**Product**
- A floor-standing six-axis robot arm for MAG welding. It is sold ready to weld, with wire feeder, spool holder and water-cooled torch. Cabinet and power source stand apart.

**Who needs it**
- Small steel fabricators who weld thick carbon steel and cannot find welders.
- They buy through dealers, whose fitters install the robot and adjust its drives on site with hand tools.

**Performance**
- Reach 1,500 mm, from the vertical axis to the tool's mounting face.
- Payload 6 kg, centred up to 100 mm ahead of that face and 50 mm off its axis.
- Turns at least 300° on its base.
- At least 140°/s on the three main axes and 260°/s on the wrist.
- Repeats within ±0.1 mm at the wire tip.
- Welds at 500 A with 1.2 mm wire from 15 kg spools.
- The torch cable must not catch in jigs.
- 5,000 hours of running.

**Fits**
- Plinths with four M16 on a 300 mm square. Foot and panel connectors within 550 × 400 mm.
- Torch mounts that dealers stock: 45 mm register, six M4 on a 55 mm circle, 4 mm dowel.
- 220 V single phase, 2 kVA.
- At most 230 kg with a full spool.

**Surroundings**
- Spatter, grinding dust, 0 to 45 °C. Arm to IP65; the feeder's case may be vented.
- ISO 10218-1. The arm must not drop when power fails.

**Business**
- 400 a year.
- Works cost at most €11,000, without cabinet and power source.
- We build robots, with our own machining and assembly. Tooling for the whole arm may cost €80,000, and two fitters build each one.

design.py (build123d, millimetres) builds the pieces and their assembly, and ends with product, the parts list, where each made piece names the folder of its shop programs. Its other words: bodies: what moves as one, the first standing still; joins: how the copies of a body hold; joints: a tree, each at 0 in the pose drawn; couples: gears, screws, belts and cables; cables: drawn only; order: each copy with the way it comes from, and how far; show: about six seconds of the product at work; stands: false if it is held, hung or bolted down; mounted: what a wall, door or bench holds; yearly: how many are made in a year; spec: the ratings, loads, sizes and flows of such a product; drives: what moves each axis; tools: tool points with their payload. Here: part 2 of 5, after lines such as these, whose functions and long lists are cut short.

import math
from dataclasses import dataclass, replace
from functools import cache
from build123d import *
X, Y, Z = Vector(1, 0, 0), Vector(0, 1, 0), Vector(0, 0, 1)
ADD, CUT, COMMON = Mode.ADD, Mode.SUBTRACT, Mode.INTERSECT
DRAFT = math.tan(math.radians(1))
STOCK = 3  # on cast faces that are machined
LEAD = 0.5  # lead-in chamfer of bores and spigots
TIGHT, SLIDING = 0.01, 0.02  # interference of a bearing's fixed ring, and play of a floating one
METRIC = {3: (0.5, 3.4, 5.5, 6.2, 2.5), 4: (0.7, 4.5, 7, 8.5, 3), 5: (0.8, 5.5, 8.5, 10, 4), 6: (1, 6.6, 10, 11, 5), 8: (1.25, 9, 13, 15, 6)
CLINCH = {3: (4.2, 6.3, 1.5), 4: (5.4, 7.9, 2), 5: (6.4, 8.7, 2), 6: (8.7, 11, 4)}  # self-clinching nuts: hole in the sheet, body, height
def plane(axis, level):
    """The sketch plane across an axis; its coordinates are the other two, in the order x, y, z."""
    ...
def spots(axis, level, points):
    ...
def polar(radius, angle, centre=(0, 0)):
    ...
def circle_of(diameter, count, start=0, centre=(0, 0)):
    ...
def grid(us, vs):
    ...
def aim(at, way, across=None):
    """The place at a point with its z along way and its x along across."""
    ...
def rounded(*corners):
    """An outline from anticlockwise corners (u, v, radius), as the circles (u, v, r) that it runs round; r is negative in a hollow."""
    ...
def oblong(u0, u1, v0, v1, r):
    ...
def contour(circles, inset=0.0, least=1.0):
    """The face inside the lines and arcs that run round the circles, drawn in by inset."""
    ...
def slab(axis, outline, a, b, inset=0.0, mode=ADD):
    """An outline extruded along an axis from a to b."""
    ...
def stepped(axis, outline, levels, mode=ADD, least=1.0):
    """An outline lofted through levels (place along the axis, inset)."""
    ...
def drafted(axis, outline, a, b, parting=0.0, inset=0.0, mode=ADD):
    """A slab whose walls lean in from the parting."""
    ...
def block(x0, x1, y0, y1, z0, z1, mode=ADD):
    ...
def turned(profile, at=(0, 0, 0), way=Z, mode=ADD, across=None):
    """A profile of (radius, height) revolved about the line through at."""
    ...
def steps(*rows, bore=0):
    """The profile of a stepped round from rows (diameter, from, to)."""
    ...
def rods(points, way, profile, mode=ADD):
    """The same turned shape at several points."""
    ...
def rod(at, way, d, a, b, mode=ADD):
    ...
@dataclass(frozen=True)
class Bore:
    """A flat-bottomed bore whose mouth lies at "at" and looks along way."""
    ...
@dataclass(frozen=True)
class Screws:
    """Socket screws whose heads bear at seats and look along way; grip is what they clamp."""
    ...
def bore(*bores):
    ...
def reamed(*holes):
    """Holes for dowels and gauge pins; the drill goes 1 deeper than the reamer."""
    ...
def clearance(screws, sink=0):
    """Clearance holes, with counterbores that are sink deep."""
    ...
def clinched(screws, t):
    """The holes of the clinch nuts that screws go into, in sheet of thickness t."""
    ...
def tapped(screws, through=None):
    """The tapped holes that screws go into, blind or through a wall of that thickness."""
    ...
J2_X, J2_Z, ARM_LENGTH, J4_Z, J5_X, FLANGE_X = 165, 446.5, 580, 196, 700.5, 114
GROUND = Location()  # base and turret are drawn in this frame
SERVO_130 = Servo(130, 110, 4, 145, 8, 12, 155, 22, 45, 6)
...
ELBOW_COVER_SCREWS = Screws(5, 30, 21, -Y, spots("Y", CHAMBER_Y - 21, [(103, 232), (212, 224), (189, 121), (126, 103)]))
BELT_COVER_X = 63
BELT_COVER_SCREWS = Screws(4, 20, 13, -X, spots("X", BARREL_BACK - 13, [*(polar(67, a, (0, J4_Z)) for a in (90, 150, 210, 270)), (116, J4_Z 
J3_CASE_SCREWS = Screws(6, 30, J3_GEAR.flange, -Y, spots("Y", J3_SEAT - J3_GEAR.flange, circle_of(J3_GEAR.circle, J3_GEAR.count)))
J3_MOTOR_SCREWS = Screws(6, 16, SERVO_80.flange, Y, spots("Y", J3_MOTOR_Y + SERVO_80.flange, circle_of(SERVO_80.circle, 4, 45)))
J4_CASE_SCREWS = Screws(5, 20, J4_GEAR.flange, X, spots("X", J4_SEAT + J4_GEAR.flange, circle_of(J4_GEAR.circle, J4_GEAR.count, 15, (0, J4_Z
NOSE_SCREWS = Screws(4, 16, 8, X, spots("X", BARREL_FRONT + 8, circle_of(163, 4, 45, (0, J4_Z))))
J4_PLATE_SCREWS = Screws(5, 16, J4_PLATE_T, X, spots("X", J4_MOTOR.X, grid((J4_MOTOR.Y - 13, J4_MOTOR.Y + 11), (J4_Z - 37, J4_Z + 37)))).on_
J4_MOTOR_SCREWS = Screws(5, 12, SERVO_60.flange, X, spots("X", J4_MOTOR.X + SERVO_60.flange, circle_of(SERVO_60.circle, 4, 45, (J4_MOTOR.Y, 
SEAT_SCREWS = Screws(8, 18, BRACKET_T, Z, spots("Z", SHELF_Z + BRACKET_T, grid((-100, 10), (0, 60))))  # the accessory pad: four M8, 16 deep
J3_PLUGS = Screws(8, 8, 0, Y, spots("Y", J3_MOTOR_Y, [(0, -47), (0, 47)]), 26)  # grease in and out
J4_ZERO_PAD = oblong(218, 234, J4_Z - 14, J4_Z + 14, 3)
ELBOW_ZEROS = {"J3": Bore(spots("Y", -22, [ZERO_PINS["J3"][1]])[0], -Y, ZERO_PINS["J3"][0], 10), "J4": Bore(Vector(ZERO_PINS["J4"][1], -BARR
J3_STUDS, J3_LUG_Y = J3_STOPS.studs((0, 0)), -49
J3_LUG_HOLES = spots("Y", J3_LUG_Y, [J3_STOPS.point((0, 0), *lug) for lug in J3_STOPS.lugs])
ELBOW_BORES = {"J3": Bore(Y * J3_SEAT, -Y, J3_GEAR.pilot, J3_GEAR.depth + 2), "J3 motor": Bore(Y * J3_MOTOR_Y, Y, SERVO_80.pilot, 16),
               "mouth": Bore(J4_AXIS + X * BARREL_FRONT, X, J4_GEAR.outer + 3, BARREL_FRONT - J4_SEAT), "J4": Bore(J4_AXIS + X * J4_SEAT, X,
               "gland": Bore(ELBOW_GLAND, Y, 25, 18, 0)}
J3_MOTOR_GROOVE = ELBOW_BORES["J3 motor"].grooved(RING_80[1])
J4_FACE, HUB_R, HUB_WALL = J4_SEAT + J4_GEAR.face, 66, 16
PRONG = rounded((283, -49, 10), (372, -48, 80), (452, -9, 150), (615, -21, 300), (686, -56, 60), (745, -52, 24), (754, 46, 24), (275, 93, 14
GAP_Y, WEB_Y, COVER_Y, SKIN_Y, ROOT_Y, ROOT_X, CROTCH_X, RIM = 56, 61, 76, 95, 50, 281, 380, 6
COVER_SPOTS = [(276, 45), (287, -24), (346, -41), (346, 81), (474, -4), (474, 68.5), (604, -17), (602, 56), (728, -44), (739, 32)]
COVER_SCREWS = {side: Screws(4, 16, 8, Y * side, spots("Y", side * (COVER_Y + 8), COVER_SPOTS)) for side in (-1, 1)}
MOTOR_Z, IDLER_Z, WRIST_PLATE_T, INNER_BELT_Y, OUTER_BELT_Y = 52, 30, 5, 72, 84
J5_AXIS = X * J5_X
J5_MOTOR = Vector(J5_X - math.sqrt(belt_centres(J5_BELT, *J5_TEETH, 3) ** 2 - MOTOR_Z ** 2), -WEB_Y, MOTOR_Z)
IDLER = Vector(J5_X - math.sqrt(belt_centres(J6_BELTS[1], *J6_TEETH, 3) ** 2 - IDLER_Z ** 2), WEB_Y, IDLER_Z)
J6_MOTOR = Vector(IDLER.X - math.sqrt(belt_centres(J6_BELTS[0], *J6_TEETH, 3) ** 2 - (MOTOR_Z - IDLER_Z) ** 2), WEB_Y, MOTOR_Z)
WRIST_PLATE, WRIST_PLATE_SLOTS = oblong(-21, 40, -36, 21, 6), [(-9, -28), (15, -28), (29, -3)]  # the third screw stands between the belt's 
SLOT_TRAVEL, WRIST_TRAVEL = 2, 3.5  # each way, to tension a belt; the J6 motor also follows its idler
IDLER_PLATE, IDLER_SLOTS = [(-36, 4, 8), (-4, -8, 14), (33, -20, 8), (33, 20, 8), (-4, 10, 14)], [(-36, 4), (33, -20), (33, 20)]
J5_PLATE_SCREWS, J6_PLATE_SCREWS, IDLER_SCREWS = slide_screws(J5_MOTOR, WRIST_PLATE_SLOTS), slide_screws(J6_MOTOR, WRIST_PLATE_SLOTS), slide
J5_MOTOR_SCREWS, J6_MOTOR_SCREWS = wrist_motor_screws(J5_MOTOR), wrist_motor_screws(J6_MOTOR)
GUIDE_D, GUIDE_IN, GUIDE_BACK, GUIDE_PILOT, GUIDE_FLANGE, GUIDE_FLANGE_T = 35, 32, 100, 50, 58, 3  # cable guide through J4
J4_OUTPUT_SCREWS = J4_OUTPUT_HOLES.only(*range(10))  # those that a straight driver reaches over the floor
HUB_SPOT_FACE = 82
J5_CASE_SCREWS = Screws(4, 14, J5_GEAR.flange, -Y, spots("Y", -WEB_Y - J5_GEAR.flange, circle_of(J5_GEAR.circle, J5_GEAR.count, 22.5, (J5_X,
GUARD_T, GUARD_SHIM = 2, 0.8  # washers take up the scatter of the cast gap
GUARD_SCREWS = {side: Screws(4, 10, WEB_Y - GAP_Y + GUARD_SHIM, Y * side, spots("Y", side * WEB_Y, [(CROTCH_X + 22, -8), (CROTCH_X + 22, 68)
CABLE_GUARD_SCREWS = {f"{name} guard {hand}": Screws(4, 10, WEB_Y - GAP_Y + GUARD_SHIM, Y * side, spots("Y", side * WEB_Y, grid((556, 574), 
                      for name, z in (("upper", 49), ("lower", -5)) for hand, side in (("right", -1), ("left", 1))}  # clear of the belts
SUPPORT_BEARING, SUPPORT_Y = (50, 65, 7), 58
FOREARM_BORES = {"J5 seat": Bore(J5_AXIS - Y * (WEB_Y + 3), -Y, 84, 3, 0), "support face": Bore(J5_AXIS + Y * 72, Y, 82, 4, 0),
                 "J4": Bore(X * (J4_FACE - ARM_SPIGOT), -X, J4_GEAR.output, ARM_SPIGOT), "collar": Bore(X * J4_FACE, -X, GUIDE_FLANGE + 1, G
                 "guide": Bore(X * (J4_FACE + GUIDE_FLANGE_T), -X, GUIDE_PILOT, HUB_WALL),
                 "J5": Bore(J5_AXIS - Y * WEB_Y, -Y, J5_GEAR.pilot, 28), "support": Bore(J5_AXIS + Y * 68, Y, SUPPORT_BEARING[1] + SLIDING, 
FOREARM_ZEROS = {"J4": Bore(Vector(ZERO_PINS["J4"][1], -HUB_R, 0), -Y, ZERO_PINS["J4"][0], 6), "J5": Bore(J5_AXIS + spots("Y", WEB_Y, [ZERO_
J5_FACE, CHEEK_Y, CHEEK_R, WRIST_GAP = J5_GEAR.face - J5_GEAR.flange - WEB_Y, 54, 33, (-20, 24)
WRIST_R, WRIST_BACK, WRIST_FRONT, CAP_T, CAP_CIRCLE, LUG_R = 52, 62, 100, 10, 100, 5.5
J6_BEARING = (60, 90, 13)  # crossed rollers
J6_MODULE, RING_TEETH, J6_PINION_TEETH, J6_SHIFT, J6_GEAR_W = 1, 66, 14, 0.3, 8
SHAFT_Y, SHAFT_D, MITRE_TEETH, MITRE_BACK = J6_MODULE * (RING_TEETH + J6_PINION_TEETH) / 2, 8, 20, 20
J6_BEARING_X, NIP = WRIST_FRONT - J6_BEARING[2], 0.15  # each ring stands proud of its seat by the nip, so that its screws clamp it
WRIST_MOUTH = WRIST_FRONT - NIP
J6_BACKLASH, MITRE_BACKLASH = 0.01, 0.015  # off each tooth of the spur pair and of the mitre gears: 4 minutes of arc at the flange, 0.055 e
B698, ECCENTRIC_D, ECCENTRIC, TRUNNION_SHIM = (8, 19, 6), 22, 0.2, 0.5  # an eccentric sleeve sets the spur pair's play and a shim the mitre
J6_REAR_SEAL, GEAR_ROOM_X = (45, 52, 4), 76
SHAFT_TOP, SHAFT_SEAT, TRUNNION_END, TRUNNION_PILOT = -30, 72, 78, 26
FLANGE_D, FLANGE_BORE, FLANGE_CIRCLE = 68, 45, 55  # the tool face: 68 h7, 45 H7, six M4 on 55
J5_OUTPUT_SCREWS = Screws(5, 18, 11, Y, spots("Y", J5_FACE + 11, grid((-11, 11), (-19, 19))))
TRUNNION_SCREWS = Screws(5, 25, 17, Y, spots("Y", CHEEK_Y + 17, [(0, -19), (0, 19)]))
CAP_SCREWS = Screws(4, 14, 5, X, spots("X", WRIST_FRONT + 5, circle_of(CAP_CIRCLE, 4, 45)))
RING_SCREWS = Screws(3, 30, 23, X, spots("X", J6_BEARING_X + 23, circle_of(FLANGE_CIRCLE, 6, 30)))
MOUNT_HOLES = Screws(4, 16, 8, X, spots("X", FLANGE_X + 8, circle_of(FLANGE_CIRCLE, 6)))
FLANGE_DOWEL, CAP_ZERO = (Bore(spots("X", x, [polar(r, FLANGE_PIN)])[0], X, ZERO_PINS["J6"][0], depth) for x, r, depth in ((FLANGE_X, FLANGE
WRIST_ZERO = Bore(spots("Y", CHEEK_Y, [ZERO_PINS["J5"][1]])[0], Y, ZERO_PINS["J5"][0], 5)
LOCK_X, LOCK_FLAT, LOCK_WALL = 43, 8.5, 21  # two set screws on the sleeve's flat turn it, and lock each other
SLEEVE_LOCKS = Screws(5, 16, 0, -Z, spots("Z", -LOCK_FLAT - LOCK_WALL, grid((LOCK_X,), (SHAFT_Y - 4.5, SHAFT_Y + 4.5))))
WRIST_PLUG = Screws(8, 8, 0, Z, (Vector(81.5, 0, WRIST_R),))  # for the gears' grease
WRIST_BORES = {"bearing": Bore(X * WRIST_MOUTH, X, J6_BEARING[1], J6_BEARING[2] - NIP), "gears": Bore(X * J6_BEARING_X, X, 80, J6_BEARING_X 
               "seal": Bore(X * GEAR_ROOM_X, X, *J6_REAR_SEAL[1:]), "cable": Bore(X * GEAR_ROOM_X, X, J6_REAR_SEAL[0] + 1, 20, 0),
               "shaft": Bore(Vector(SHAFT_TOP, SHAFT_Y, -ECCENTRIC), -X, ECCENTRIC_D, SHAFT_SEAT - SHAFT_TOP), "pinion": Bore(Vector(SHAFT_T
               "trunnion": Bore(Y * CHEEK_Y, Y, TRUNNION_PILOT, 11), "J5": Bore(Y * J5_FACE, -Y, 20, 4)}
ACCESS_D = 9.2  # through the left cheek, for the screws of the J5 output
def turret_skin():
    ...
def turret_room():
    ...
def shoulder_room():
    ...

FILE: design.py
def make_turret():
    with BuildPart() as p:
        add(turret_skin())
        add([turret_room(), shoulder_room()], mode=CUT)
        slab("Y", GROOVE, *GROOVE_Y, mode=CUT)
        extrude(SEAM * contour(oblong(-10, WEDGE_LENGTH + 2, -WEDGE_Y - 10, WEDGE_Y + 10, 1)), STOCK + 1, mode=CUT)
        turned(steps((2 * TRACK_R + TRACK_W, RIM_Z - STOCK - 1, RIM_Z), bore=2 * TRACK_R - TRACK_W), mode=CUT)
        block(TRACK_R, STOP_R + 16, -16, 16, RIM_Z - STOCK - 1, RIM_Z, CUT)
        rod(Z * J1_SEAT, -Z, 2 * SPIGOT_R + 10, 0, 10, CUT)
        rod(J2_AXIS + Y * J2_SEAT, -Y, 2 * SHOULDER_R + 4, 0, 10, CUT)
        rod(J2_AXIS + Y * J2_MOTOR_Y, Y, 2 * SHOULDER_R, 0, 10, CUT)
        block(-130, 110, POCKET_Y - 10, POCKET_Y, 215, 350, CUT)
        block(OUTLET.X - 42, OUTLET.X + 42, OUTLET.Y - 10, OUTLET.Y, OUTLET.Z - 42, OUTLET.Z + 42, CUT)
        block(-40, 40, -PAD_Y - 10, -PAD_Y, 160, 202, CUT)
        block(-40, 40, PAD_Y, PAD_Y + 10, 160, PAD_TOPS[1] + 4, CUT)
        bore(*TURRET_BORES.values(), *TURRET_GROOVES.values())
        for screws in (J1_CASE_SCREWS, J1_MOTOR_BLIND, J2_CASE_SCREWS, J2_MOTOR_SCREWS, SIDE_PLATE_SCREWS, OUTLET_SCREWS, POST_SCREWS, PAD_HOLES, J1_PLUGS, J2_PLUGS, HARNESS_SCREWS, STOP_SCREW, *J2_STUDS,
                       TURRET_COVER_SCREWS.seen_from(SEAM.inverse())):
            tapped(screws)
        tapped(BAY_PLUGS, through=10)
        reamed(*TURRET_ZEROS.values())
        tapped(J1_MOTOR_THROUGH, through=J1_MOTOR.Z - RIM_Z + 1)
    return p.part


def bow(inset):
    """The lower arm seen from the front."""
    outer, belly = [(y + inset, z) for y, z in ARM_BOW], [(y - inset, z) for y, z in ARM_BELLY]
    with BuildSketch() as s:
        with BuildLine():
            ThreePointArc(*outer)
            Spline(*belly, tangents=[(0, 1), (0, 1)])
            Polyline(outer[0], (belly[0][0], outer[0][1]), belly[0])
            Polyline(outer[2], (belly[-1][0], outer[2][1]), belly[-1])
        make_face()
    return plane("X", -120) * s.face()


def clip_pad(clip):
    return oblong(clip.X - 26, clip.X + 26, clip.Z - 8, clip.Z + 8, 6)


@cache
def arm_skin():
    with BuildPart() as p:
        drafted("Y", ARM_OUTLINE, -175, -45, parting=ARM_BELLY[0][0])
        extrude(bow(0), 240, dir=X, mode=COMMON)
        fillet(p.faces().sort_by(Axis.Y)[0].edges(), ARM_EDGE)
        for clip in CLIPS:
            drafted("Y", clip_pad(clip), CLIP_PADS_CAST, clip.Y + CLIP_PAD_ROOT)
        rods([seat.at - Y * seat.depth for seat in ARM_BORES], Y, [(0, -VENT_RELIEF), (16, -VENT_RELIEF), (18, 8), (0, 8)], CUT)  # relief round each vent
        for stops, z, root in ((J2_STOPS, 0, -80), (J3_STOPS, ARM_LENGTH, -62)):
            stops.lug((0, z), stops.angle, 0, root, stops.y + stops.buffer[0] / 2)
    return p.part


@cache
def arm_room():
    with BuildPart() as p:
        slab("Y", ARM_OUTLINE, -175, -45, inset=ARM_WALL + 2)
        extrude(bow(ARM_WALL), 240, dir=X, mode=COMMON)
        block(-120, 120, -175, -45, 80, 505, COMMON)
        for clip in CLIPS:
            slab("Y", oblong(clip.X - 50, clip.X + 26, clip.Z - 8, clip.Z + 8, 6), -175, clip.Y + 15, mode=CUT)
        slab("Y", SHOULDER_POCKET, -175, SHOULDER_FLOOR)
        slab("Y", ELBOW_POCKET, -175, ELBOW_FLOOR)
        for screws, floor, r in ((J2_OUTPUT_HOLES, SHOULDER_FLOOR, 17), (J3_OUTPUT_HOLES, ELBOW_FLOOR, 13)):  # a pad under each group of screws
            for a, b, c in (screws.seats[:3], screws.seats[3:]):
                slab("Y", [(q.X, q.Z, r) for q in ((c, a, b) if a.X > 0 else (b, a, c))], a.Y - 2, floor + 1, mode=CUT)
        rods(ARM_PLUGS.seats, Y, steps((32, -6, 0)))
        rods(HOLDERS, Y, steps((22, 0, 45)), CUT)  # bosses of the conduit's holders, and of the zero pins
        rods([b.at for b in ARM_ZEROS], -Y, steps((16, 0, 22)), CUT)
        for stops, z, floor in ((J2_STOPS, 0, SHOULDER_FLOOR), (J3_STOPS, ARM_LENGTH, ELBOW_FLOOR)):  # the wall is thicker under each stop's lug
            slab("Y", stops.outline((0, z), stops.angle, 0, stops.inner - 20, 6), floor, -45, mode=CUT)
    return p.part


def make_lower_arm():
    with BuildPart() as p:
        add(arm_skin())
        add(arm_room(), mode=CUT)
        bore(*ARM_FACES, *ARM_BORES)
        for groove, (d, _) in zip(ARM_GROOVES, OUTPUT_RINGS):
            turned(steps((groove.d, -groove.depth, 0), bore=d), groove.at, Y, CUT)
        tapped(ARM_PLUGS, through=VENT_WALL)
        reamed(*ARM_DOWELS, *ARM_ZEROS)
        bore(*(replace(b.deeper(1), lead=0) for b in ARM_DOWELS))  # in the jig, the reamer goes as deep as the drill
        for holes in (J2_OUTPUT_HOLES, J3_OUTPUT_HOLES):
            clearance(holes)
            rods(holes.seats, -Y, steps((SPOT_FACE[holes.d], 0, 4)), CUT)
        for clip in CLIPS:
            block(clip.X - 30, clip.X + 30, CLIP_PADS_CAST - 1, clip.Y, clip.Z - 10, clip.Z + 10, CUT)
        tapped(CLIP_SCREWS)
        tapped(HOLDER_SCREWS)
    return p.part


@cache
def elbow_skin():
    back, front = BARREL_BACK - STOCK, BARREL_FRONT + STOCK
    with BuildPart() as lobe:
        slab("X", PEAR, back - 5, 140, inset=0.5)
        drafted("Y", oblong(back - 1.5, J4_MOTOR.X - J4_PLATE_T + STOCK + 2, 100, 300, 2), 0, 180, mode=COMMON)
    with BuildPart() as neck:
        drafted("Y", NECK, -22, 52)
        fillet(neck.faces().filter_by(Plane.XZ).edges(), 8)
    with BuildPart() as chin:
        drafted("Y", CHIN, *CHIN_Y)
        fillet(chin.faces().filter_by(Plane.XZ).edges(), 3)
    with BuildPart() as barrel:
        turned([(0, back - 5), (74, back - 5), (74, 95), (78, 98), (80, 101), (81, 132), (BARREL_R - 3, 138), (BARREL_R, 143), (BARREL_R, front + 5), (0, front + 5)], J4_AXIS, X, across=-Z)
        drafted("Y", oblong(back - 1, front + 1, 90, 300, 2), -100, 100, mode=COMMON)
    with BuildPart() as p:
        add([barrel.part, lobe.part, neck.part, chin.part])
        turned([(0, J3_SEAT - STOCK), (ELBOW_R - 0.5, J3_SEAT - STOCK), (ELBOW_R, 0), (ELBOW_R - 1, 54), (ELBOW_R - 15, J3_MOTOR_Y + STOCK), (0, J3_MOTOR_Y + STOCK)], way=Y, across=Z)
        drafted("Y", SHELF, -20, J3_MOTOR_Y - 1)
        stepped("Y", SHELF_RECESS, [(-22, 0), (-8, 1)], CUT)
        drafted("Y", CHAMBER, CHAMBER_Y - STOCK, 0, inset=-1.8)
        drafted("Y", oblong(135, 180, 260, 293, 3), -26, 26)  # top pad
        drafted("Y", J4_ZERO_PAD, -BARREL_R - 2, 10 - BARREL_R)
        ear = ELBOW_ZEROS["J3"].at
        drafted("Y", [(ear.X, ear.Z, 10), (0.8 * ear.X, 0.8 * ear.Z, 15)], ear.Y, 6)
        for lug in J3_STOPS.lugs:  # each stop's lug, and its root
            J3_STOPS.lug((0, 0), *lug, -19, J3_LUG_Y)
            drafted("Y", J3_STOPS.outline((0, 0), *lug, ELBOW_R - 18, 3), -21, 8)
    return p.part


@cache
def elbow_room():
    with BuildPart() as belt:
        slab("X", PEAR, BARREL_BACK - 12, J4_MOTOR.X - J4_PLATE_T - 8, inset=13)
        slab("X", [(J4_MOTOR.Y - 4, J4_Z, 24), (J4_MOTOR.Y + 4, J4_Z, 24)], 110, 145)
    with BuildPart() as chamber:
        slab("Y", CHAMBER, CHAMBER_Y - 10, -56, inset=6)
        rod(J4_AXIS, X, 2 * BARREL_R - 6, 164, 240, CUT)
        rods(ELBOW_COVER_SCREWS.seats, Y, steps((17, 0, 80)), CUT)
    with BuildPart() as p:
        turned([(0, 100), (62, 100), (62, 106), (72, 112), (73, 136), (80, 146), (80, 156), (72, 166), (J4_GEAR.pilot / 2 - STOCK, 166), (J4_GEAR.pilot / 2 - STOCK, J4_SEAT + STOCK),
                (J4_GEAR.outer / 2 - 1.5, J4_SEAT + STOCK), (J4_GEAR.outer / 2 - 1.5, BARREL_FRONT + 10), (0, BARREL_FRONT + 10)], J4_AXIS, X)
        add([belt.part, chamber.part])
        slab("Y", rounded((84, -30, 5), (96, -32, 5), (160, 76, 10), (160, 150, 5), (112, 150, 5), (108, 84, 20), (74, 62, 8), (84, 20, 60)), -13, 43)  # the hollow neck
        slab("Y", rounded((124, 74, 6), (160, 55, 6), (172, 57, 4), (182, 112, 4), (162, 113, 4), (162, 143, 4), (114, 143, 4)), CHIN_Y[0] + 9, CHIN_Y[1] - 9)
    return p.part


@cache
def j3_room():
    with BuildPart() as p:
        turned([(0, J3_SEAT - 10), (59, J3_SEAT - 10), (59, -10), (52, -10), (52, 44), (42, 55), (32, 55), (32, J3_MOTOR_Y + 10), (0, J3_MOTOR_Y + 10)], way=Y)
    return p.part


def make_elbow_housing():
    with BuildPart() as p:
        add(elbow_skin())
        add([elbow_room(), j3_room()], mode=CUT)
        block(70, BARREL_BACK, -90, 180, 105, 290, CUT)
        block(BARREL_FRONT, 250, -100, 100, 96, 296, CUT)
        block(J4_MOTOR.X - J4_PLATE_T, 142, BARREL_R + 1, 180, 140, 250, CUT)
        block(-125, 45, -30, 80, SHELF_Z, SHELF_Z + 6, CUT)
        block(80, 235, CHAMBER_Y - 10, CHAMBER_Y, 80, 260, CUT)
        rod(Y * J3_SEAT, -Y, 2 * ELBOW_R + 3, 0, 10, CUT)
        block(-80, 80, J3_MOTOR_Y, J3_MOTOR_Y + 10, -80, 80, CUT)
        bore(*ELBOW_BORES.values(), J3_MOTOR_GROOVE)
        for screws in (J3_CASE_SCREWS, J3_MOTOR_SCREWS, J4_CASE_SCREWS, NOSE_SCREWS, ELBOW_COVER_SCREWS, BELT_COVER_SCREWS, SEAT_SCREWS, J4_PLATE_SCREWS, J3_PLUGS, *J3_STUDS):
            tapped(screws)
        reamed(*ELBOW_ZEROS.values())
        rods(J3_LUG_HOLES, Y, steps((6, 0, 5)), CUT)
    return p.part


def moved(outline, at):
    return [(u + at.X, v + at.Z, r) for u, v, r in outline]


@cache
def forearm_skin():
    with BuildPart() as p:
        turned([(0, J4_FACE - 10), (HUB_R, J4_FACE - 10), (HUB_R, 258), (46, 292), (0, 292)], way=X, across=Z)
        drafted("Y", oblong(J4_FACE - ARM_SPIGOT - STOCK - 1, 300, -80, 80, 2), -80, 80, mode=COMMON)
        drafted("Y", PRONG, -COVER_Y - 2, COVER_Y + 2, inset=-COVER_Y * DRAFT)
    return p.part


@cache
def forearm_gap():
    """The room between the prongs, the motor box at their root, and the way into J4."""
    with BuildPart() as box:
        slab("Y", PRONG, -ROOT_Y, ROOT_Y, inset=RIM - 1)
        block(ROOT_X, CROTCH_X + 30, -60, 60, -60, 100, COMMON)
    with BuildPart() as p:
        slab("Z", rounded((CROTCH_X + 8, -GAP_Y, 4), (770, -GAP_Y, 4), (770, GAP_Y, 4), (CROTCH_X + 8, GAP_Y, 4)), -70, 110)
        with BuildPart(mode=CUT):  # the floor runs out along the prongs
            slab("Y", PRONG, -60, 60, inset=-3)
            slab("Y", PRONG, -60, 60, inset=RIM - 1, mode=CUT)
            block(CROTCH_X, 520, -60, 60, -60, 10, COMMON)
            slab("Z", rounded((CROTCH_X + 8, -32, 24), (530, -GAP_Y - 2, 2), (530, GAP_Y + 2, 2), (CROTCH_X + 8, 32, 24)), -70, 20, mode=CUT)
        add(box.part)
        turned(steps((GUIDE_PILOT - 2 * STOCK, J4_FACE - 20, J4_FACE + HUB_WALL + 2), (86, J4_FACE + HUB_WALL + 2, ROOT_X + 10)), way=X)
        turned([(0, -GAP_Y - 1), (46, -GAP_Y - 1), (43, -GAP_Y + 4), (43, -36), (0, -36)], J5_AXIS, Y, CUT)  # boss of the J5 reducer
        slab("Y", moved(IDLER_PLATE, IDLER), GAP_Y - 4, GAP_Y + 1, mode=CUT)
    return p.part


def forearm_pads(side):
    """The seats in the belt case on one side."""
    return [moved(WRIST_PLATE, J5_MOTOR)] if side < 0 else [moved(WRIST_PLATE, J6_MOTOR), moved(IDLER_PLATE, IDLER)]


@cache
def forearm_case(side):
    """The belt case on one side, with the windows in its floor."""
    y = lambda a, b: sorted((side * a, side * b))
    motor = J5_MOTOR if side < 0 else J6_MOTOR
    with BuildPart() as p:
        slab("Y", PRONG, *y(WEB_Y, COVER_Y + 10), inset=RIM - 1)
        rods(spots("Y", 0, COVER_SPOTS), Y * side, steps((12, 0, 100)), CUT)
        for pad in forearm_pads(side):
            slab("Y", pad, *y(WEB_Y - 1, WEB_Y + 1.5), mode=CUT)
        rod(J5_AXIS, Y * side, 82 if side < 0 else 78, WEB_Y - 1, WEB_Y + 1.5 if side < 0 else 70, CUT)
        rod(J5_AXIS, Y * side, J5_GEAR.pilot - 2 * STOCK, 30, 72)
        slab("Y", moved(oblong(-24, 24, -21.5, 21.5, 2), motor), *y(ROOT_Y - 1, WEB_Y + 3))
        if side > 0:
            slab("Y", moved([(-3, 0, 14), (3, 0, 14)], IDLER), GAP_Y - 6, WEB_Y + 3)
    return p.part


def make_forearm():
    with BuildPart() as p:
        add(forearm_skin())
        for room in (forearm_gap(), forearm_case(-1), forearm_case(1)):
            add(room, mode=CUT)
        block(200, J4_FACE - ARM_SPIGOT, -80, 80, -80, 80, CUT)
        rod(X * (J4_FACE + HUB_WALL), X, HUB_SPOT_FACE, 0, 6, CUT)
        for side in (-1, 1):
            block(260, 760, *sorted((side * COVER_Y, side * 90)), -70, 100, CUT)
            for pad in forearm_pads(side):
                slab("Y", pad, *sorted((side * WEB_Y, side * (WEB_Y + 2))), inset=-0.3, mode=CUT)
            tapped(COVER_SCREWS[side])
            clearance(GUARD_SCREWS[side])
        bore(*FOREARM_BORES.values())
        reamed(*FOREARM_ZEROS.values())
        for screws in (J4_OUTPUT_SCREWS, *CABLE_GUARD_SCREWS.values()):
            clearance(screws)
        tapped(J5_CASE_SCREWS)
        tapped(J5_PLATE_SCREWS, through=WEB_Y - ROOT_Y)
        tapped(J6_PLATE_SCREWS, through=WEB_Y - ROOT_Y)
        tapped(IDLER_SCREWS, through=WEB_Y - GAP_Y + 4)
    return p.part


@cache
def wrist_skin():
    right, left = WRIST_GAP
    with BuildPart() as cheeks:
        slab("Y", [(0, 0, CHEEK_R), (34, -78, -50), (74, -28, 6), (WRIST_FRONT + 6, -12, 6), (WRIST_FRONT + 6, 12, 6), (74, 28, 6), (34, 78, -50)], -40, 62)
        drafted("Z", rounded((-40, J5_FACE - 2.5, 2), (WRIST_FRONT + 7, J5_FACE - 2.5, 2), (WRIST_FRONT + 7, CHEEK_Y + 3.5, 2), (-40, CHEEK_Y + 3.5, 2), (-40, left, 2), (WRIST_BACK + 3, left, 5),
                             (WRIST_BACK + 3, right, 5), (-40, right, 2)), -40, 40, mode=COMMON)
    with BuildPart() as p:
        turned([(0, WRIST_BACK - 1), (38, WRIST_BACK), (WRIST_R - 2, 72), (WRIST_R, 77), (WRIST_R, WRIST_FRONT + 6), (0, WRIST_FRONT + 6)], way=X)
        add(cheeks.part)
        for q in CAP_SCREWS.seats:  # each lug has a web toward the parting
            stepped("X", [(q.Y, q.Z, LUG_R), (q.Y, q.Z * 0.6, LUG_R + 0.5)], [(76, 4), (82, 0), (WRIST_FRONT + 5, 0)])
        drafted("Z", oblong(-60, WRIST_FRONT + STOCK, -70, 70, 2), -60, 60, mode=COMMON)
    return p.part


@cache
def wrist_room():
    with BuildPart() as p:
        turned(steps((39, WRIST_BACK - 4, 79), (74, 79, J6_BEARING_X + STOCK), (J6_BEARING[1] - 2 * STOCK, J6_BEARING_X + STOCK, WRIST_FRONT + 10)), way=X)
    return p.part

def make_wrist_body():
    with BuildPart() as p:
        add(wrist_skin())
        add(wrist_room(), mode=CUT)
        block(WRIST_MOUTH, 120, -70, 70, -70, 70, CUT)
        block(-50, 120, CHEEK_Y, 70, -50, 50, CUT)
        block(-50, 56, -50, J5_FACE, -50, 50, CUT)
        block(-50, SHAFT_TOP, 15, 70, -30, 30, CUT)
        bore(*WRIST_BORES.values())
        rods(J5_OUTPUT_SCREWS.seats, Y, steps((ACCESS_D, 0, 80)), CUT)
        clearance(J5_OUTPUT_SCREWS)
        tapped(TRUNNION_SCREWS)
        tapped(CAP_SCREWS)
        tapped(SLEEVE_LOCKS, through=LOCK_WALL + 1)
        tapped(WRIST_PLUG, through=13)
        reamed(WRIST_ZERO)
    return p.part


# ---------------------------------------------------------------- cast covers, each drawn on its joint face (z = 0)

COVER_WALL, COVER_STOCK = 4, 1.5


@dataclass(frozen=True)
class Cover:
    outline: list
    shoulder: float  # height of the upright wall
    height: float
    bevel: float  # how far the top is drawn in
    place: Location
    screws: Screws
    bores: tuple = ()


def mirrored(outline):
    return [(u, -v, r) for u, v, r in reversed(outline)]


def cover_at(outline, shoulder, height, bevel, place, screws, bores=()):
    return Cover(outline, shoulder, height, bevel, place, screws.seen_from(place), bores)


J5_COVER = cover_at(PRONG, 9, SKIN_Y - COVER_Y, 13, aim(-Y * COVER_Y, -Y, X), COVER_SCREWS[-1])
J6_COVER = cover_at(mirrored(PRONG), 9, SKIN_Y - COVER_Y, 13, aim(Y * COVER_Y, Y, X), COVER_SCREWS[1])
ELBOW_COVER = cover_at(CHAMBER, 20, CHAMBER_Y - ELBOW_COVER_Y, 22, aim(Y * CHAMBER_Y, -Y, X), ELBOW_COVER_SCREWS, (Bore(Vector(*ELBOW_PORT, CHAMBER_Y - ELBOW_COVER_Y), Z, CONDUIT_D + 8, 22, 0),))
BELT_COVER = cover_at(mirrored(PEAR), 20, BARREL_BACK - BELT_COVER_X, 4, aim(X * BARREL_BACK, -X, Y), BELT_COVER_SCREWS, (Bore(Vector(0, -J4_Z, BARREL_BACK - BELT_COVER_X), Z, 34, COVER_WALL, 0),))
TURRET_COVER = Cover(oblong(2, WEDGE_LENGTH - 1, -WEDGE_Y, WEDGE_Y, 8), 7, 36, 0, SEAM, TURRET_COVER_SCREWS)
TURRET_COVER_BACK, TURRET_COVER_TOP_Y = 25, 56  # its height at the back, and the half width of its top


def cover_body(c, wall):
    """The outside of a cover, or with wall the room in it."""
    low = -COVER_STOCK - bool(wall)
    with BuildPart() as p:
        if c is TURRET_COVER:
            rise = math.degrees(math.atan((c.height - TURRET_COVER_BACK) / (WEDGE_LENGTH - 18)))
            top = Pos(16, 0, TURRET_COVER_BACK - wall) * Rot(0, -rise, 0) * contour(oblong(wall / 2, WEDGE_LENGTH - 20 - wall, -TURRET_COVER_TOP_Y, TURRET_COVER_TOP_Y, 8))
            loft([plane("Z", low) * contour(c.outline, wall), plane("Z", c.shoulder - wall * 0.7) * contour(c.outline, wall + 0.4), top], ruled=True)
        else:
            stepped("Z", c.outline, [(low, wall), (c.shoulder - wall * 0.4, wall + 2 * DRAFT * c.shoulder), (c.height - wall, c.bevel + wall * 0.5)], least=8 - wall)
            if not wall:
                fillet(p.faces().sort_by(Axis.Z)[-1].edges(), min(c.bevel, 8) * 0.6)
    return p.part


def cover_casting(c):
    with BuildPart() as room:
        add(cover_body(c, COVER_WALL))
        r, walls = METRIC[c.screws.d][3] / 2 + 2.5, contour(c.outline).edges()
        for q in (Vector(seat.X, seat.Y) for seat in c.screws.seats):  # each boss runs out into the nearest walls
            out = q + sum(((w.closest_points(q)[0] - q).normalized() for w in walls if w.distance_to(q) < r + 10), Vector()).normalized() * 20
            stepped("Z", [(q.X, q.Y, r), (out.X, out.Y, r + 4)], [(-5, 0), (c.height, -1.5)], CUT)
    with BuildPart() as p:
        add(cover_body(c, 0))
        add(room.part, mode=CUT)
    return p.part


def cover(c):
    with BuildPart() as p:
        add(cover_casting(c))
        split(bisect_by=Plane.XY, keep=Keep.TOP)
        clearance(c.screws, sink=c.height)
        bore(*c.bores)
    return p.part


def make_j5_belt_cover():
    return cover(J5_COVER)


def make_j6_belt_cover():
    return cover(J6_COVER)


def make_elbow_cover():
    return cover(ELBOW_COVER)


def make_j4_belt_cover():
    return cover(BELT_COVER)


def make_turret_cover():
    return cover(TURRET_COVER)


# ================================================================ turned and milled pieces, each round its own axis z

PLAY = 0.03  # comes off the diameter of a spigot or shaft that is pushed into its bore
FLAT = 0.5  # depth of the flats that set screws bear on
PIN = (3, 12)  # the spring pins that carry the torque of the J6 drive
BACKLASH = 0.05  # of the module


def eased(profile, *corners, size=LEAD):
    """A profile with the corners of those numbers chamfered."""
    out = []
    for k, p in enumerate(profile):
        here = Vector(*p)
        out += [tuple(here + (Vector(*profile[j % len(profile)]) - here).normalized() * size)[:2] for j in (k - 1, k + 1)] if k in corners else [p]
    return out


def tooth_flank(module, teeth, shift=0.0, backlash=BACKLASH):
    """An involute flank of 20 degrees from root to tip, as (radius, angle from the tooth's middle)."""
    pressure, pitch = math.radians(20), module * teeth / 2
    base, root, tip = pitch * math.cos(pressure), pitch - module * (1.25 - shift), pitch + module * (1 + shift)
    involute = lambda r: math.tan(a := math.acos(min(base / r, 1))) - a
    half = (math.pi / 2 + 2 * shift * math.tan(pressure) - backlash) / teeth + involute(pitch)
    return [(r, math.degrees(half - involute(r))) for r in (root + (tip - root) * k / 5 for k in range(6))]


def tooth_gaps(module, teeth, a, b, shift=0.0, backlash=BACKLASH):
    """Cuts the gaps of a spur gear from z = a to b; a tooth stands on x."""
    flank, step = tooth_flank(module, teeth, shift, backlash), 360 / teeth
    left, right = [polar(r, t) for r, t in flank], [polar(r, step - t) for r, t in flank]
    out = polar(flank[-1][0] + module, step / 2)
    with BuildSketch(Plane.XY.offset(a)) as gaps:
        with BuildLine() as gap:
            Spline(*left)
            Polyline(left[-1], out, right[-1])
            Spline(*right)
            Line(right[0], left[0])
        add([Face(gap.wire()).rotate(Axis.Z, k * step) for k in range(teeth)])
    extrude(gaps.sketch, b - a, dir=Z, mode=CUT)


def tip_radius(module, teeth, shift=0.0):
    return module * (teeth / 2 + 1 + shift)


TUBE_AT = Pos(0, 0, DECK_Z)
CABLE_TUBE = eased([(TUBE_IN / 2, -TUBE_FLANGE_T), (TUBE_FLANGE / 2, -TUBE_FLANGE_T), (TUBE_FLANGE / 2, 0), ((TUBE_D + 0.9) / 2, 0), ((TUBE_D + 0.9) / 2, 14), (TUBE_D / 2, 15), (TUBE_D / 2, TUBE_TOP - DECK_Z),
                    (TUBE_IN / 2, TUBE_TOP - DECK_Z)], 0, 1, 6, 7, size=1)


def make_cable_tube():
    with BuildPart() as p:
        turned(CABLE_TUBE)
        clearance(TUBE_SCREWS.seen_from(TUBE_AT))
    return p.part


CENTRE_GEAR_AT, CENTRE_BORE, CENTRE_WEB = Pos(0, 0, CENTRE_GEAR_Z), 64, 10
CENTRE_SCREWS = Screws(6, 18, CENTRE_WEB, Z, spots("Z", CENTRE_GEAR_Z + CENTRE_WEB, circle_of(82, 6)))
CENTRE_R, CENTRE_PILOT, CENTRE_SHOULDER = tip_radius(J1_MODULE, CENTRE_TEETH), 6.5, CENTRE_BEARING_Z - CENTRE_GEAR_Z
CENTRE_JOURNAL, CENTRE_L = CENTRE_BEARING[0] + TIGHT, CENTRE_SHOULDER + CENTRE_BEARING[2]
CENTRE_GEAR = eased([(CENTRE_BORE / 2, 0), (CENTRE_R, 0), (CENTRE_R, CENTRE_GEAR_W), (35, CENTRE_GEAR_W), (35, CENTRE_SHOULDER), (CENTRE_JOURNAL / 2, CENTRE_SHOULDER), (CENTRE_JOURNAL / 2, CENTRE_L),
                     (TUBE_D / 2 + 1, CENTRE_L), (TUBE_D / 2 + 1, CENTRE_PILOT), (CENTRE_BORE / 2, CENTRE_PILOT)], 0, 1, 2, 6)


def make_centre_gear():
    with BuildPart() as p:
        turned(CENTRE_GEAR)
        tooth_gaps(J1_MODULE, CENTRE_TEETH, -1, CENTRE_GEAR_W + 1)
        clearance(CENTRE_SCREWS.seen_from(CENTRE_GEAR_AT), sink=CENTRE_GEAR_W - CENTRE_WEB)
    return p.part


J1_PINION_W, J1_PINION_L = 22, 44
J1_PINION_NIP, PINION_WASHER = 1, (6.4, 28, 4)  # the hub stands proud of the motor's shaft, so that the end washer clamps it to the shoulder
J1_PINION_RECESS = J1_PINION_L - (SERVO_130.reach - SERVO_130.spigot - 2) - J1_PINION_NIP
PINION_SCREW = Screws(6, 16, J1_PINION_NIP, Z, (Z * (SERVO_130.reach + J1_PINION_NIP),)).on_washers(PINION_WASHER)
J1_PINION = eased([(15, 0), (tip_radius(J1_MODULE, PINION_TEETH), 0), (tip_radius(J1_MODULE, PINION_TEETH), J1_PINION_W), (19, J1_PINION_W), (19, J1_PINION_L), (SERVO_130.shaft / 2, J1_PINION_L),
                   (SERVO_130.shaft / 2, J1_PINION_RECESS), (15, J1_PINION_RECESS)], 1, 2, 4, 5)
KEYWAY = 2.8  # depth in a hub


def keyway(servo, a, b):
    block(0, servo.shaft / 2 + KEYWAY, -servo.key / 2, servo.key / 2, a, b, CUT)


def make_j1_pinion():
    with BuildPart() as p:
        turned(J1_PINION)
        tooth_gaps(J1_MODULE, PINION_TEETH, -1, J1_PINION_W + 1)
        keyway(SERVO_130, 0, J1_PINION_L)
    return p.part


NOSE_AT = aim(J4_AXIS + X * BARREL_FRONT, X)
NOSE_RING = eased([(HUB_R + 1.5, -3), (ELBOW_BORES["mouth"].d / 2 - 0.1, -3), (ELBOW_BORES["mouth"].d / 2 - 0.1, 0), (BARREL_R, 0), (BARREL_R, 12), (BARREL_R - 5, NOSE_X - BARREL_FRONT), (HUB_R + 1.5, NOSE_X - BARREL_FRONT)], 1, 6)


def make_nose_ring():
    with BuildPart() as p:
        turned(NOSE_RING)
        clearance(NOSE_SCREWS.seen_from(NOSE_AT), sink=10)
    return p.part


J4_INPUT_X, J4_INPUT_D, J4_INPUT_BORE, J4_PULLEY_W = 155, 54, 36, 17
SLEEVE_L = J4_INPUT_X - J4_BELT_X - J4_PULLEY_W / 2 + 3
SLEEVE_AT = aim(J4_AXIS + X * (J4_BELT_X + J4_PULLEY_W / 2), X)
J4_PULLEY_SCREWS = Screws(4, 60, J4_INPUT_X - J4_BELT_X + J4_PULLEY_W / 2, -X, spots("X", J4_BELT_X - J4_PULLEY_W / 2, circle_of(45, 6, 0, (0, J4_Z))))
INPUT_SLEEVE = eased([(J4_INPUT_D / 2, 0), (30, 0), (30, SLEEVE_L), (J4_INPUT_D / 2, SLEEVE_L), (J4_INPUT_D / 2, SLEEVE_L - 3), (J4_INPUT_BORE / 2, SLEEVE_L - 3), (J4_INPUT_BORE / 2, 3), (J4_INPUT_D / 2, 3)], 0, 1, 2, 3)


def make_j4_input_sleeve():
    with BuildPart() as p:
        turned(INPUT_SLEEVE)
        clearance(J4_PULLEY_SCREWS.seen_from(SLEEVE_AT))
    return p.part


def slots(points, d, thickness, travel=SLOT_TRAVEL):
    for u, v in points:
        slab("Z", [(u - travel, v, d / 2), (u + travel, v, d / 2)], 0, thickness, mode=CUT)


J4_PLATE_AT, J4_PLATE = aim(J4_MOTOR - X * J4_PLATE_T, X), oblong(-31, 36, -44, 44, 8)
J4_PLATE_SLOTS = [(q.X, q.Y) for q in J4_PLATE_SCREWS.seen_from(J4_PLATE_AT).seats]
J4_PLATE_BORE = Bore(Z * J4_PLATE_T, Z, SERVO_60.pilot, J4_PLATE_T)


def make_j4_motor_plate():
    with BuildPart() as p:
        slab("Z", J4_PLATE, 0, J4_PLATE_T)
        bore(J4_PLATE_BORE)
        slots(J4_PLATE_SLOTS, METRIC[5][1], J4_PLATE_T)
        tapped(J4_MOTOR_SCREWS.seen_from(J4_PLATE_AT), through=J4_PLATE_T)
    return p.part


WRIST_PLATE_AT = {"J5": aim(J5_MOTOR, -Y, X), "J6": aim(J6_MOTOR + Y * WRIST_PLATE_T, -Y, X)}
WRIST_PLATE_BORE = Bore(Z * WRIST_PLATE_T, Z, SERVO_40.pilot, WRIST_PLATE_T)


def make_wrist_motor_plate():
    with BuildPart() as p:
        slab("Z", WRIST_PLATE, 0, WRIST_PLATE_T, inset=0.5)
        bore(WRIST_PLATE_BORE)
        slots(WRIST_PLATE_SLOTS, METRIC[4][1], WRIST_PLATE_T, WRIST_TRAVEL)
        tapped(J6_MOTOR_SCREWS.seen_from(WRIST_PLATE_AT["J6"]), through=WRIST_PLATE_T)
    return p.part


GUIDE_AT = aim(X * J4_FACE, X)  # its collar is clamped between the reducer and the forearm
GUIDE_TUBE = eased(steps((GUIDE_D, GUIDE_BACK - J4_FACE, 0), (GUIDE_FLANGE, 0, GUIDE_FLANGE_T), (GUIDE_PILOT - PLAY, GUIDE_FLANGE_T, HUB_WALL), bore=GUIDE_IN), 0, 1, 6, 7)


def make_guide_tube():
    with BuildPart() as p:
        turned(GUIDE_TUBE)
    return p.part


LINER_D, LINER_IN, LINER_BACK, LINER_L = 22, 20, 60, 334  # it takes the torch cable through J4 and the motor box, apart from the motors' leads


def make_torch_liner():
    with BuildPart() as p:
        turned(steps((LINER_D, 0, LINER_L), bore=LINER_IN))
    return p.part


B698_SEAT, JOURNAL_R = B698[1] - TIGHT, (SUPPORT_BEARING[0] + 0.025) / 2  # the journal's fit takes 0.02 of the support bearing's C3 clearance
IDLER_SEAT_AT, IDLER_L, IDLER_BARREL, IDLER_INNER = aim(IDLER + Y * WRIST_PLATE_T, -Y, X), 24, 26, 13
IDLER_BORES = [Bore(Z * 0, -Z, B698_SEAT, B698[2]), Bore(Z * IDLER_L, Z, B698_SEAT, IDLER_L - IDLER_INNER), Bore(Z * IDLER_L, Z, 16, IDLER_L, 0)]


def make_idler_seat():
    with BuildPart() as p:
        slab("Z", IDLER_PLATE, 0, WRIST_PLATE_T, inset=0.5)
        rod(Z * 0, Z, IDLER_BARREL, 0, IDLER_L)
        bore(*IDLER_BORES)
        slots(IDLER_SLOTS, METRIC[4][1], WRIST_PLATE_T)
    return p.part


SHAFT_R = SHAFT_D / 2
IDLER_SHAFT = eased(steps((11, -1.5, 0), (SHAFT_D, 0, 43)), 4)
IDLER_PINS = (25, 37)
CROSS_SHAFT = eased(steps((SHAFT_D, 0, 42)), 1, 2)
CROSS_PINS = (7.5, 36)
PINION_SHAFT_L, PINION_SHOULDER = J6_BEARING_X - 1 - 7, J6_BEARING_X - 1 - SHAFT_SEAT
PINION_SHAFT = eased(steps((2 * tip_radius(J6_MODULE, J6_PINION_TEETH, J6_SHIFT), 0, J6_GEAR_W), (11, J6_GEAR_W, PINION_SHOULDER), (SHAFT_D, PINION_SHOULDER, PINION_SHAFT_L)), 6)
MITRE_PIN_Z = 15.5
PINION_PINS = (J6_BEARING_X - 1 - MITRE_PIN_Z,)


def shaft(profile, pins):
    turned(profile)
    rods([Z * z for z in pins], X, steps((PIN[0], -SHAFT_D, SHAFT_D)), CUT)


def make_idler_shaft():
    with BuildPart() as p:
        shaft(IDLER_SHAFT, IDLER_PINS)
    return p.part


def make_cross_shaft():
    with BuildPart() as p:
        shaft(CROSS_SHAFT, CROSS_PINS)
    return p.part


def make_pinion_shaft():
    with BuildPart() as p:
        shaft(PINION_SHAFT, PINION_PINS)
        tooth_gaps(J6_MODULE, J6_PINION_TEETH, -1, J6_GEAR_W + 1, J6_SHIFT, J6_BACKLASH)
    return p.part


ECCENTRIC_AT, ECCENTRIC_L = aim(Vector(MITRE_BACK, SHAFT_Y, 0), X, -Z), SHAFT_SEAT - MITRE_BACK  # on the pinion's axis; its thick side lies on x
ECCENTRIC_R, LOCK_W = ECCENTRIC_D / 2 + ECCENTRIC + 0.05, 6  # as turned, before the outside is brought off centre
ECCENTRIC_BLANK = eased(eased([(B698_SEAT / 2, 0), (ECCENTRIC_R, 0), (ECCENTRIC_R, ECCENTRIC_L), (B698_SEAT / 2, ECCENTRIC_L), (B698_SEAT / 2, ECCENTRIC_L - 2 * B698[2]), (6.5, ECCENTRIC_L - 2 * B698[2]),
                               (6.5, B698[2]), (B698_SEAT / 2, B698[2])], 1, 2, size=0.8), 0, 5, size=0.3)


def make_eccentric_sleeve():
    with BuildPart() as p:
        turned(ECCENTRIC_BLANK)
        rod(X * ECCENTRIC, Z, ECCENTRIC_D - PLAY / 3, 0, ECCENTRIC_L, COMMON)
        block(LOCK_FLAT, 15, -15, 15, LOCK_X - MITRE_BACK - LOCK_W / 2, LOCK_X - MITRE_BACK + LOCK_W / 2, CUT)
    return p.part


TRUNNION_AT, TRUNNION_L, TRUNNION_SEAT = aim(Y * CHEEK_Y, Y, X), TRUNNION_END - CHEEK_Y, SHAFT_Y + MITRE_BACK + B698[2] - CHEEK_Y
TRUNNION_JOURNAL = SUPPORT_Y + SUPPORT_BEARING[2] - CHEEK_Y
TRUNNION = eased([(B698_SEAT / 2, -2.5), (TRUNNION_PILOT / 2 - PLAY / 2, -2.5), (TRUNNION_PILOT / 2 - PLAY / 2, TRUNNION_SHIM), (JOURNAL_R, TRUNNION_SHIM), (JOURNAL_R, TRUNNION_JOURNAL), (27, TRUNNION_JOURNAL),
                  (27, TRUNNION_L), (B698_SEAT / 2, TRUNNION_L), (B698_SEAT / 2, TRUNNION_L - B698[2]), (8, TRUNNION_L - B698[2]), (8, TRUNNION_SEAT), (B698_SEAT / 2, TRUNNION_SEAT)], 0, 1, 3, 6, 7)


def make_trunnion():
    with BuildPart() as p:
        turned(TRUNNION)
        clearance(TRUNNION_SCREWS.seen_from(TRUNNION_AT), sink=7)
    return p.part


def make_trunnion_shim():
    """It is picked from thicknesses 0.05 apart; the middle one is drawn."""
    with BuildPart() as p:
        turned(steps((SUPPORT_BEARING[0] - 1, 0, TRUNNION_SHIM), bore=TRUNNION_PILOT + 0.4))
        clearance(TRUNNION_SCREWS.seen_from(TRUNNION_AT))
    return p.part


def pin_hole(b, place, depth=None):
    """A reamed hole as a piece at that place sees it, along its z."""
    return Bore(Plane(place).to_local_coords(b.at), Z, b.d, depth or b.depth)


RING_AT, RING_R = aim(X * J6_BEARING_X, X), tip_radius(J6_MODULE, RING_TEETH, -J6_SHIFT)
RING_GEAR = eased([(19, -22), (J6_REAR_SEAL[0] / 2, -22), (J6_REAR_SEAL[0] / 2, -J6_GEAR_W - 1), (RING_R, -J6_GEAR_W - 1), (RING_R, 0), (FLANGE_BORE / 2 - PLAY / 2, 0), (FLANGE_BORE / 2 - PLAY / 2, 4), (19, 4)], 0, 1, 6, 7)


def make_ring_gear():
    with BuildPart() as p:
        turned(RING_GEAR)
        tooth_gaps(J6_MODULE, RING_TEETH, -J6_GEAR_W - 2, 1, -J6_SHIFT, J6_BACKLASH)
        tapped(RING_SCREWS.seen_from(RING_AT), through=J6_GEAR_W + 1)
    return p.part


FLANGE_L = FLANGE_X - J6_BEARING_X
FLANGE_SEAT_R = (J6_BEARING[0] - PLAY / 3) / 2
TOOL_FLANGE = eased([(FLANGE_BORE / 2, NIP), (FLANGE_SEAT_R, NIP), (FLANGE_SEAT_R, J6_BEARING[2]), (FLANGE_D / 2, J6_BEARING[2]), (FLANGE_D / 2, FLANGE_L), (FLANGE_BORE / 2, FLANGE_L)], 0, 1, 4, 5)


def make_tool_flange():
    with BuildPart() as p:
        turned(TOOL_FLANGE)
        clearance(RING_SCREWS.seen_from(RING_AT), sink=5)
        tapped(MOUNT_HOLES.seen_from(RING_AT))
        reamed(pin_hole(FLANGE_DOWEL, RING_AT))
    return p.part


CAP_AT, J6_SEAL = aim(X * WRIST_FRONT, X), (FLANGE_D, 80, 7)
CAP_BORES = [Bore(Z * CAP_T, Z, J6_SEAL[1], J6_SEAL[2]), Bore(Z * CAP_T, Z, 77, CAP_T, 0)]


def make_bearing_cap():
    with BuildPart() as p:
        with BuildSketch() as outline:
            Circle(WRIST_R)
            with PolarLocations(CAP_CIRCLE / 2, 4, 45):
                Circle(LUG_R)
            fillet([v for v in outline.vertices() if abs(math.hypot(v.X, v.Y) - WRIST_R) < 0.01 and min(abs(v.X), abs(v.Y)) > 1], 6)
        extrude(amount=CAP_T)
        bore(*CAP_BORES)
        clearance(CAP_SCREWS.seen_from(CAP_AT), sink=6)
        reamed(pin_hole(CAP_ZERO, CAP_AT))
    return p.part


MOUNT_AT, MOUNT_R, MOUNT_L, MOUNT_FLOOR, SENSOR_PILOT = aim(X * FLANGE_X, X), 51, 37, 8, 76
SENSOR_MOUNT = eased([(18, -4), (FLANGE_BORE / 2 - PLAY / 2, -4), (FLANGE_BORE / 2 - PLAY / 2, 0), (MOUNT_R, 0), (MOUNT_R, 24), (MOUNT_R - 2, 26), (MOUNT_R - 2, MOUNT_L), (SENSOR_PILOT / 2, MOUNT_L),
                      (SENSOR_PILOT / 2, MOUNT_FLOOR), (18, MOUNT_FLOOR)], 1, 3, 6, 7, size=1)
FLUTES, FLUTE_D, FLUTE_FROM = circle_of(2 * MOUNT_R + 6, 8, 22.5), 12, 4
SUNK_HEAD, SINK = 8.96, 0.3  # ISO 10642 M4, and how far its head lies under the surface
SENSOR_SCREWS = [Screws(4, 20, MOUNT_R - 2 - SINK - SENSOR_PILOT / 2, Vector(*polar(1, a)), (Vector(*polar(MOUNT_R - 2 - SINK, a), 31.5),)) for a in (0, 90, 180, 270)]  # into the sensor's metal spigot
MOUNT_DOWEL = pin_hole(replace(FLANGE_DOWEL, at=FLANGE_DOWEL.at + X * MOUNT_FLOOR), MOUNT_AT, MOUNT_FLOOR + 2)


def make_sensor_mount():
    with BuildPart() as p:
        turned(SENSOR_MOUNT)
        rods(spots("Z", FLUTE_FROM, FLUTES), Z, steps((FLUTE_D, 0, MOUNT_L)), CUT)
        clearance(MOUNT_HOLES.seen_from(MOUNT_AT))
        reamed(MOUNT_DOWEL)
        for s in SENSOR_SCREWS:
            r = METRIC[s.d][1] / 2
            turned([(0, -s.grip - 1), (r, -s.grip - 1), (r, r - SUNK_HEAD / 2), (SUNK_HEAD / 2 + SINK, SINK), (0, SINK)], s.seats[0], s.way, CUT)
    return p.part


# ================================================================ sheet metal

def bent(axis, path, t, a, b, mode=ADD):
    """A strip of thickness t from a to b along an axis. path is its outer face and the metal lies to its left; the inner bend radius is t."""
    points = [Vector(*p) for p in path]
    ways = [(q - p).normalized() for p, q in zip(points, points[1:])]
    sides = []
    for off in (0, t):
        line, edges = points[0] + Z.cross(ways[0]) * off, []
        for corner, u, v in zip(points[1:], ways, ways[1:]):
            sense = math.copysign(1, u.cross(v).Z)
            r = 2 * t if sense > 0 else -t
            centre = corner + Z.cross(u + v) * (r / (1 + u.dot(v)))
            arc = [centre - Z.cross(w).normalized() * (r - off) for w in (u, u + v, v)]
            edges += [Edge.make_line(line, arc[0]), Edge.make_three_point_arc(*arc)]
            line = arc[2]
        sides += [*edges, Edge.make_line(line, points[-1] + Z.cross(ways[-1]) * off)]
    ends = [Edge.make_line(p, p + Z.cross(w) * t) for p, w in ((points[0], ways[0]), (points[-1], ways[-1]))]
    return extrude(plane(axis, a) * Face(Wire(sides + ends)), b - a, dir={"X": X, "Y": Y, "Z": Z}[axis], mode=mode)


def make_bottom_plate():
    with BuildPart() as p:
        rod(Z * 0, Z, RELIEF_D - 4, 0, BOTTOM_T)
        clearance(BOTTOM_SCREWS.seen_from(Pos(0, 0, RELIEF_H - BOTTOM_T)))
    return p.part


BOARD_SIZE, BOARD_T, BOARD_CORNER, BOARD_HOLES, BOARD_PLUG, STANDOFF = (60, 100), 1.6, 3, grid((-25, 25), (-45, 45)), (0, -38), 12  # battery board
CELL_SPOTS, CELL_PEGS = [(-11, -14), (11, -14)], [(-6, 2.75), (6, 49.23)]  # plus of each holder, and its two pegs from there
BOARD_AT = Pos(-226, -60, BOX_Z + STANDOFF)
STANDOFF_SPOTS = spots("Z", BOX_Z, [(BOARD_AT.position.X + u, BOARD_AT.position.Y + v) for u, v in BOARD_HOLES])
BOARD_SCREWS = Screws(3, 6, BOARD_T, Z, tuple(q + Z * (STANDOFF + BOARD_T) for q in STANDOFF_SPOTS))


SEAM_GAP, SPLASH_Y, BOX_DRAIN, BOX_DRAIN_D = 0.2, 24, Vector(-250, 60, BOX_Z), 10  # a wall parts the wet side, which has a drain, from the mains and the cells
SPLASH_SCREWS = Screws(4, 8, BOX_T, -Z, spots("Z", BOX_Z, grid((-252, -196), (SPLASH_Y - 13,))))


def make_connector_box():
    t = BOX_T
    with BuildPart() as sides:
        bent("Z", [(-FOOT, BOX_Y - BOX_LIP), (-FOOT, BOX_Y), (BOX_X, BOX_Y), (BOX_X, -BOX_Y), (-FOOT, -BOX_Y), (-FOOT, BOX_LIP - BOX_Y)], t, BOX_Z + t + SEAM_GAP, BASE_H - t - SEAM_GAP)
        for z in (BOX_Z, BASE_H):
            block(BOX_X, BOX_X + 2.5 * t, -BOX_Y, BOX_Y, z - 2.5 * t, z + 2.5 * t, CUT)
    with BuildPart() as p:  # its seams and corner reliefs are filled with sealant after coating, which is not drawn
        bent("Y", [(-FOOT - SEAM_GAP, BASE_H), (BOX_X, BASE_H), (BOX_X, BOX_Z), (-FOOT - SEAM_GAP, BOX_Z)], t, -BOX_Y, BOX_Y)
        for y in (-BOX_Y, BOX_Y):
            block(BOX_X, BOX_X + 2.5 * t, y - 2.5 * t, y + 2.5 * t, BOX_Z, BASE_H, CUT)
        add(sides.part)
        rod(BOX_DRAIN, Z, BOX_DRAIN_D, 0, t, CUT)
        clearance(SPLASH_SCREWS)
        slab("X", oblong(-130, 130, 25, 146, 6), BOX_X - 1, BOX_X + t + 1, mode=CUT)
        clearance(BOX_SCREWS)
        clearance(BASE_EARTH_SCREW)
        clinched(PANEL_SCREWS, t)
        rods(STANDOFF_SPOTS, Z, steps((CLINCH[BOARD_SCREWS.d][0], 0, t)), CUT)
    return p.part


def make_splash_wall():
    t, floor = BOX_T, BOX_Z + BOX_T
    with BuildPart() as p:
        bent("X", [(SPLASH_Y - 20, floor), (SPLASH_Y, floor), (SPLASH_Y, BASE_H - t - 0.5)], t, BOX_X + 2 * t + 0.5, -FOOT - 1)
        clinched(SPLASH_SCREWS, t)
    return p.part


def make_harness_clamp():
    """It grips the harness, which is wrapped in rubber tape there."""
    t, (wide, high), end = CLAMP_T, BUNDLE, CLAMP_HOLES / 2 + 6
    with BuildPart() as p:
        bent("Y", [(-end, 0), (-wide / 2, 0), (-wide / 2, high), (wide / 2, high), (wide / 2, 0), (end, 0)], t, -CLAMP_W / 2, CLAMP_W / 2)
        clearance(clamp_screws(GROUND))
    return p.part


def make_harness_bracket():
    t, (x, y, z), floor = HARNESS_T, HARNESS_AT, J1_MOTOR.Z + STOCK
    with BuildPart() as p:
        bent("X", [(y, z + 9), (y, floor), (y + 31, floor)], t, x - 38, x + 38)
        clearance(HARNESS_SCREWS)
        clinched(TURRET_CLAMP_SCREWS, t)
    return p.part


PANEL_X = BOX_X - BOX_T
MOTOR_SOCKET, ENCODER_SOCKET = (-56, 58, 130), (-66, 114, 103)  # y, z and screw spacing of the 24- and 16-size rectangular connectors
SOCKET_SCREWS = Screws(4, 8, 4, -X, spots("X", PANEL_X - 4, [q for y, z, span in (MOTOR_SOCKET, ENCODER_SOCKET) for q in grid((y - span / 2, y + span / 2), (z - 16, z + 16))]))
ROUND_SOCKETS, BULKHEADS = {"feeder": (96, 116), "current": (96, 62)}, {"gas": (42, 120), "water in": (42, 92), "water out": (42, 64)}
SOCKET_THREAD, SOCKET_FLATS, BULKHEAD_THREAD = 24, 22, 12  # the flats keep a socket from turning
EARTH_SCREW = Screws(6, 12, BOX_T, -X, spots("X", PANEL_X, [(8, 128)]))


def fitting_hole(at, thread, t):
    """The hole of a fitting in a wall across x."""
    with BuildSketch(plane("X", at.X - t - 1)) as hole:
        with Locations((at.Y, at.Z)):
            Circle((thread + 0.5) / 2)
            if thread == SOCKET_THREAD:
                Rectangle(SOCKET_FLATS + 0.2, 2 * thread, mode=COMMON)
    extrude(hole.sketch, 2 * t + 2, dir=X, mode=CUT)


def make_connector_panel():
    with BuildPart() as p:
        slab("X", oblong(4 - BOX_Y, BOX_Y - 4, BOX_Z + 4, BASE_H - 4, 4), PANEL_X, BOX_X)
        for y, z, span in (MOTOR_SOCKET, ENCODER_SOCKET):
            slab("X", oblong(y - span / 2 + 8, y + span / 2 - 8, z - 18, z + 18, 3), PANEL_X, BOX_X, mode=CUT)
        for at in spots("X", PANEL_X, ROUND_SOCKETS.values()):
            fitting_hole(at, SOCKET_THREAD, BOX_T)
        rods(spots("X", PANEL_X, BULKHEADS.values()), X, steps((BULKHEAD_THREAD + 0.5, 0, BOX_T)), CUT)
        clearance(PANEL_SCREWS)
        clearance(EARTH_SCREW)
        clinched(SOCKET_SCREWS, BOX_T)
    return p.part


def make_side_plate():
    with BuildPart() as p:
        slab("Y", POCKET, POCKET_Y - SIDE_PLATE_T, POCKET_Y)
        clearance(SIDE_PLATE_SCREWS)
    return p.part


GROMMET_HOLE = 25


def make_outlet_plate():
    with BuildPart() as p:
        slab("Z", oblong(-OUTLET_W / 2, OUTLET_W / 2, -OUTLET_W / 2, OUTLET_W / 2, 7), 0, OUTLET_T)
        rod(Z * 0, Z, GROMMET_HOLE, 0, OUTLET_T, CUT)
        clearance(OUTLET_SCREWS.seen_from(aim(OUTLET, -Y)))
    return p.part

GUARD_X, GUARD_Y, GUARD_Z, TORCH_GROMMET = CROTCH_X + 8.5, GAP_Y - GUARD_SHIM, (-30, 80), 34
FOAM_X, FOAM_T, FOAM = CROTCH_X - 2, 8, oblong(-ROOT_Y - 1, ROOT_Y + 1, -40, 79, 2)  # it stops the mouth of the motor box, behind the guard
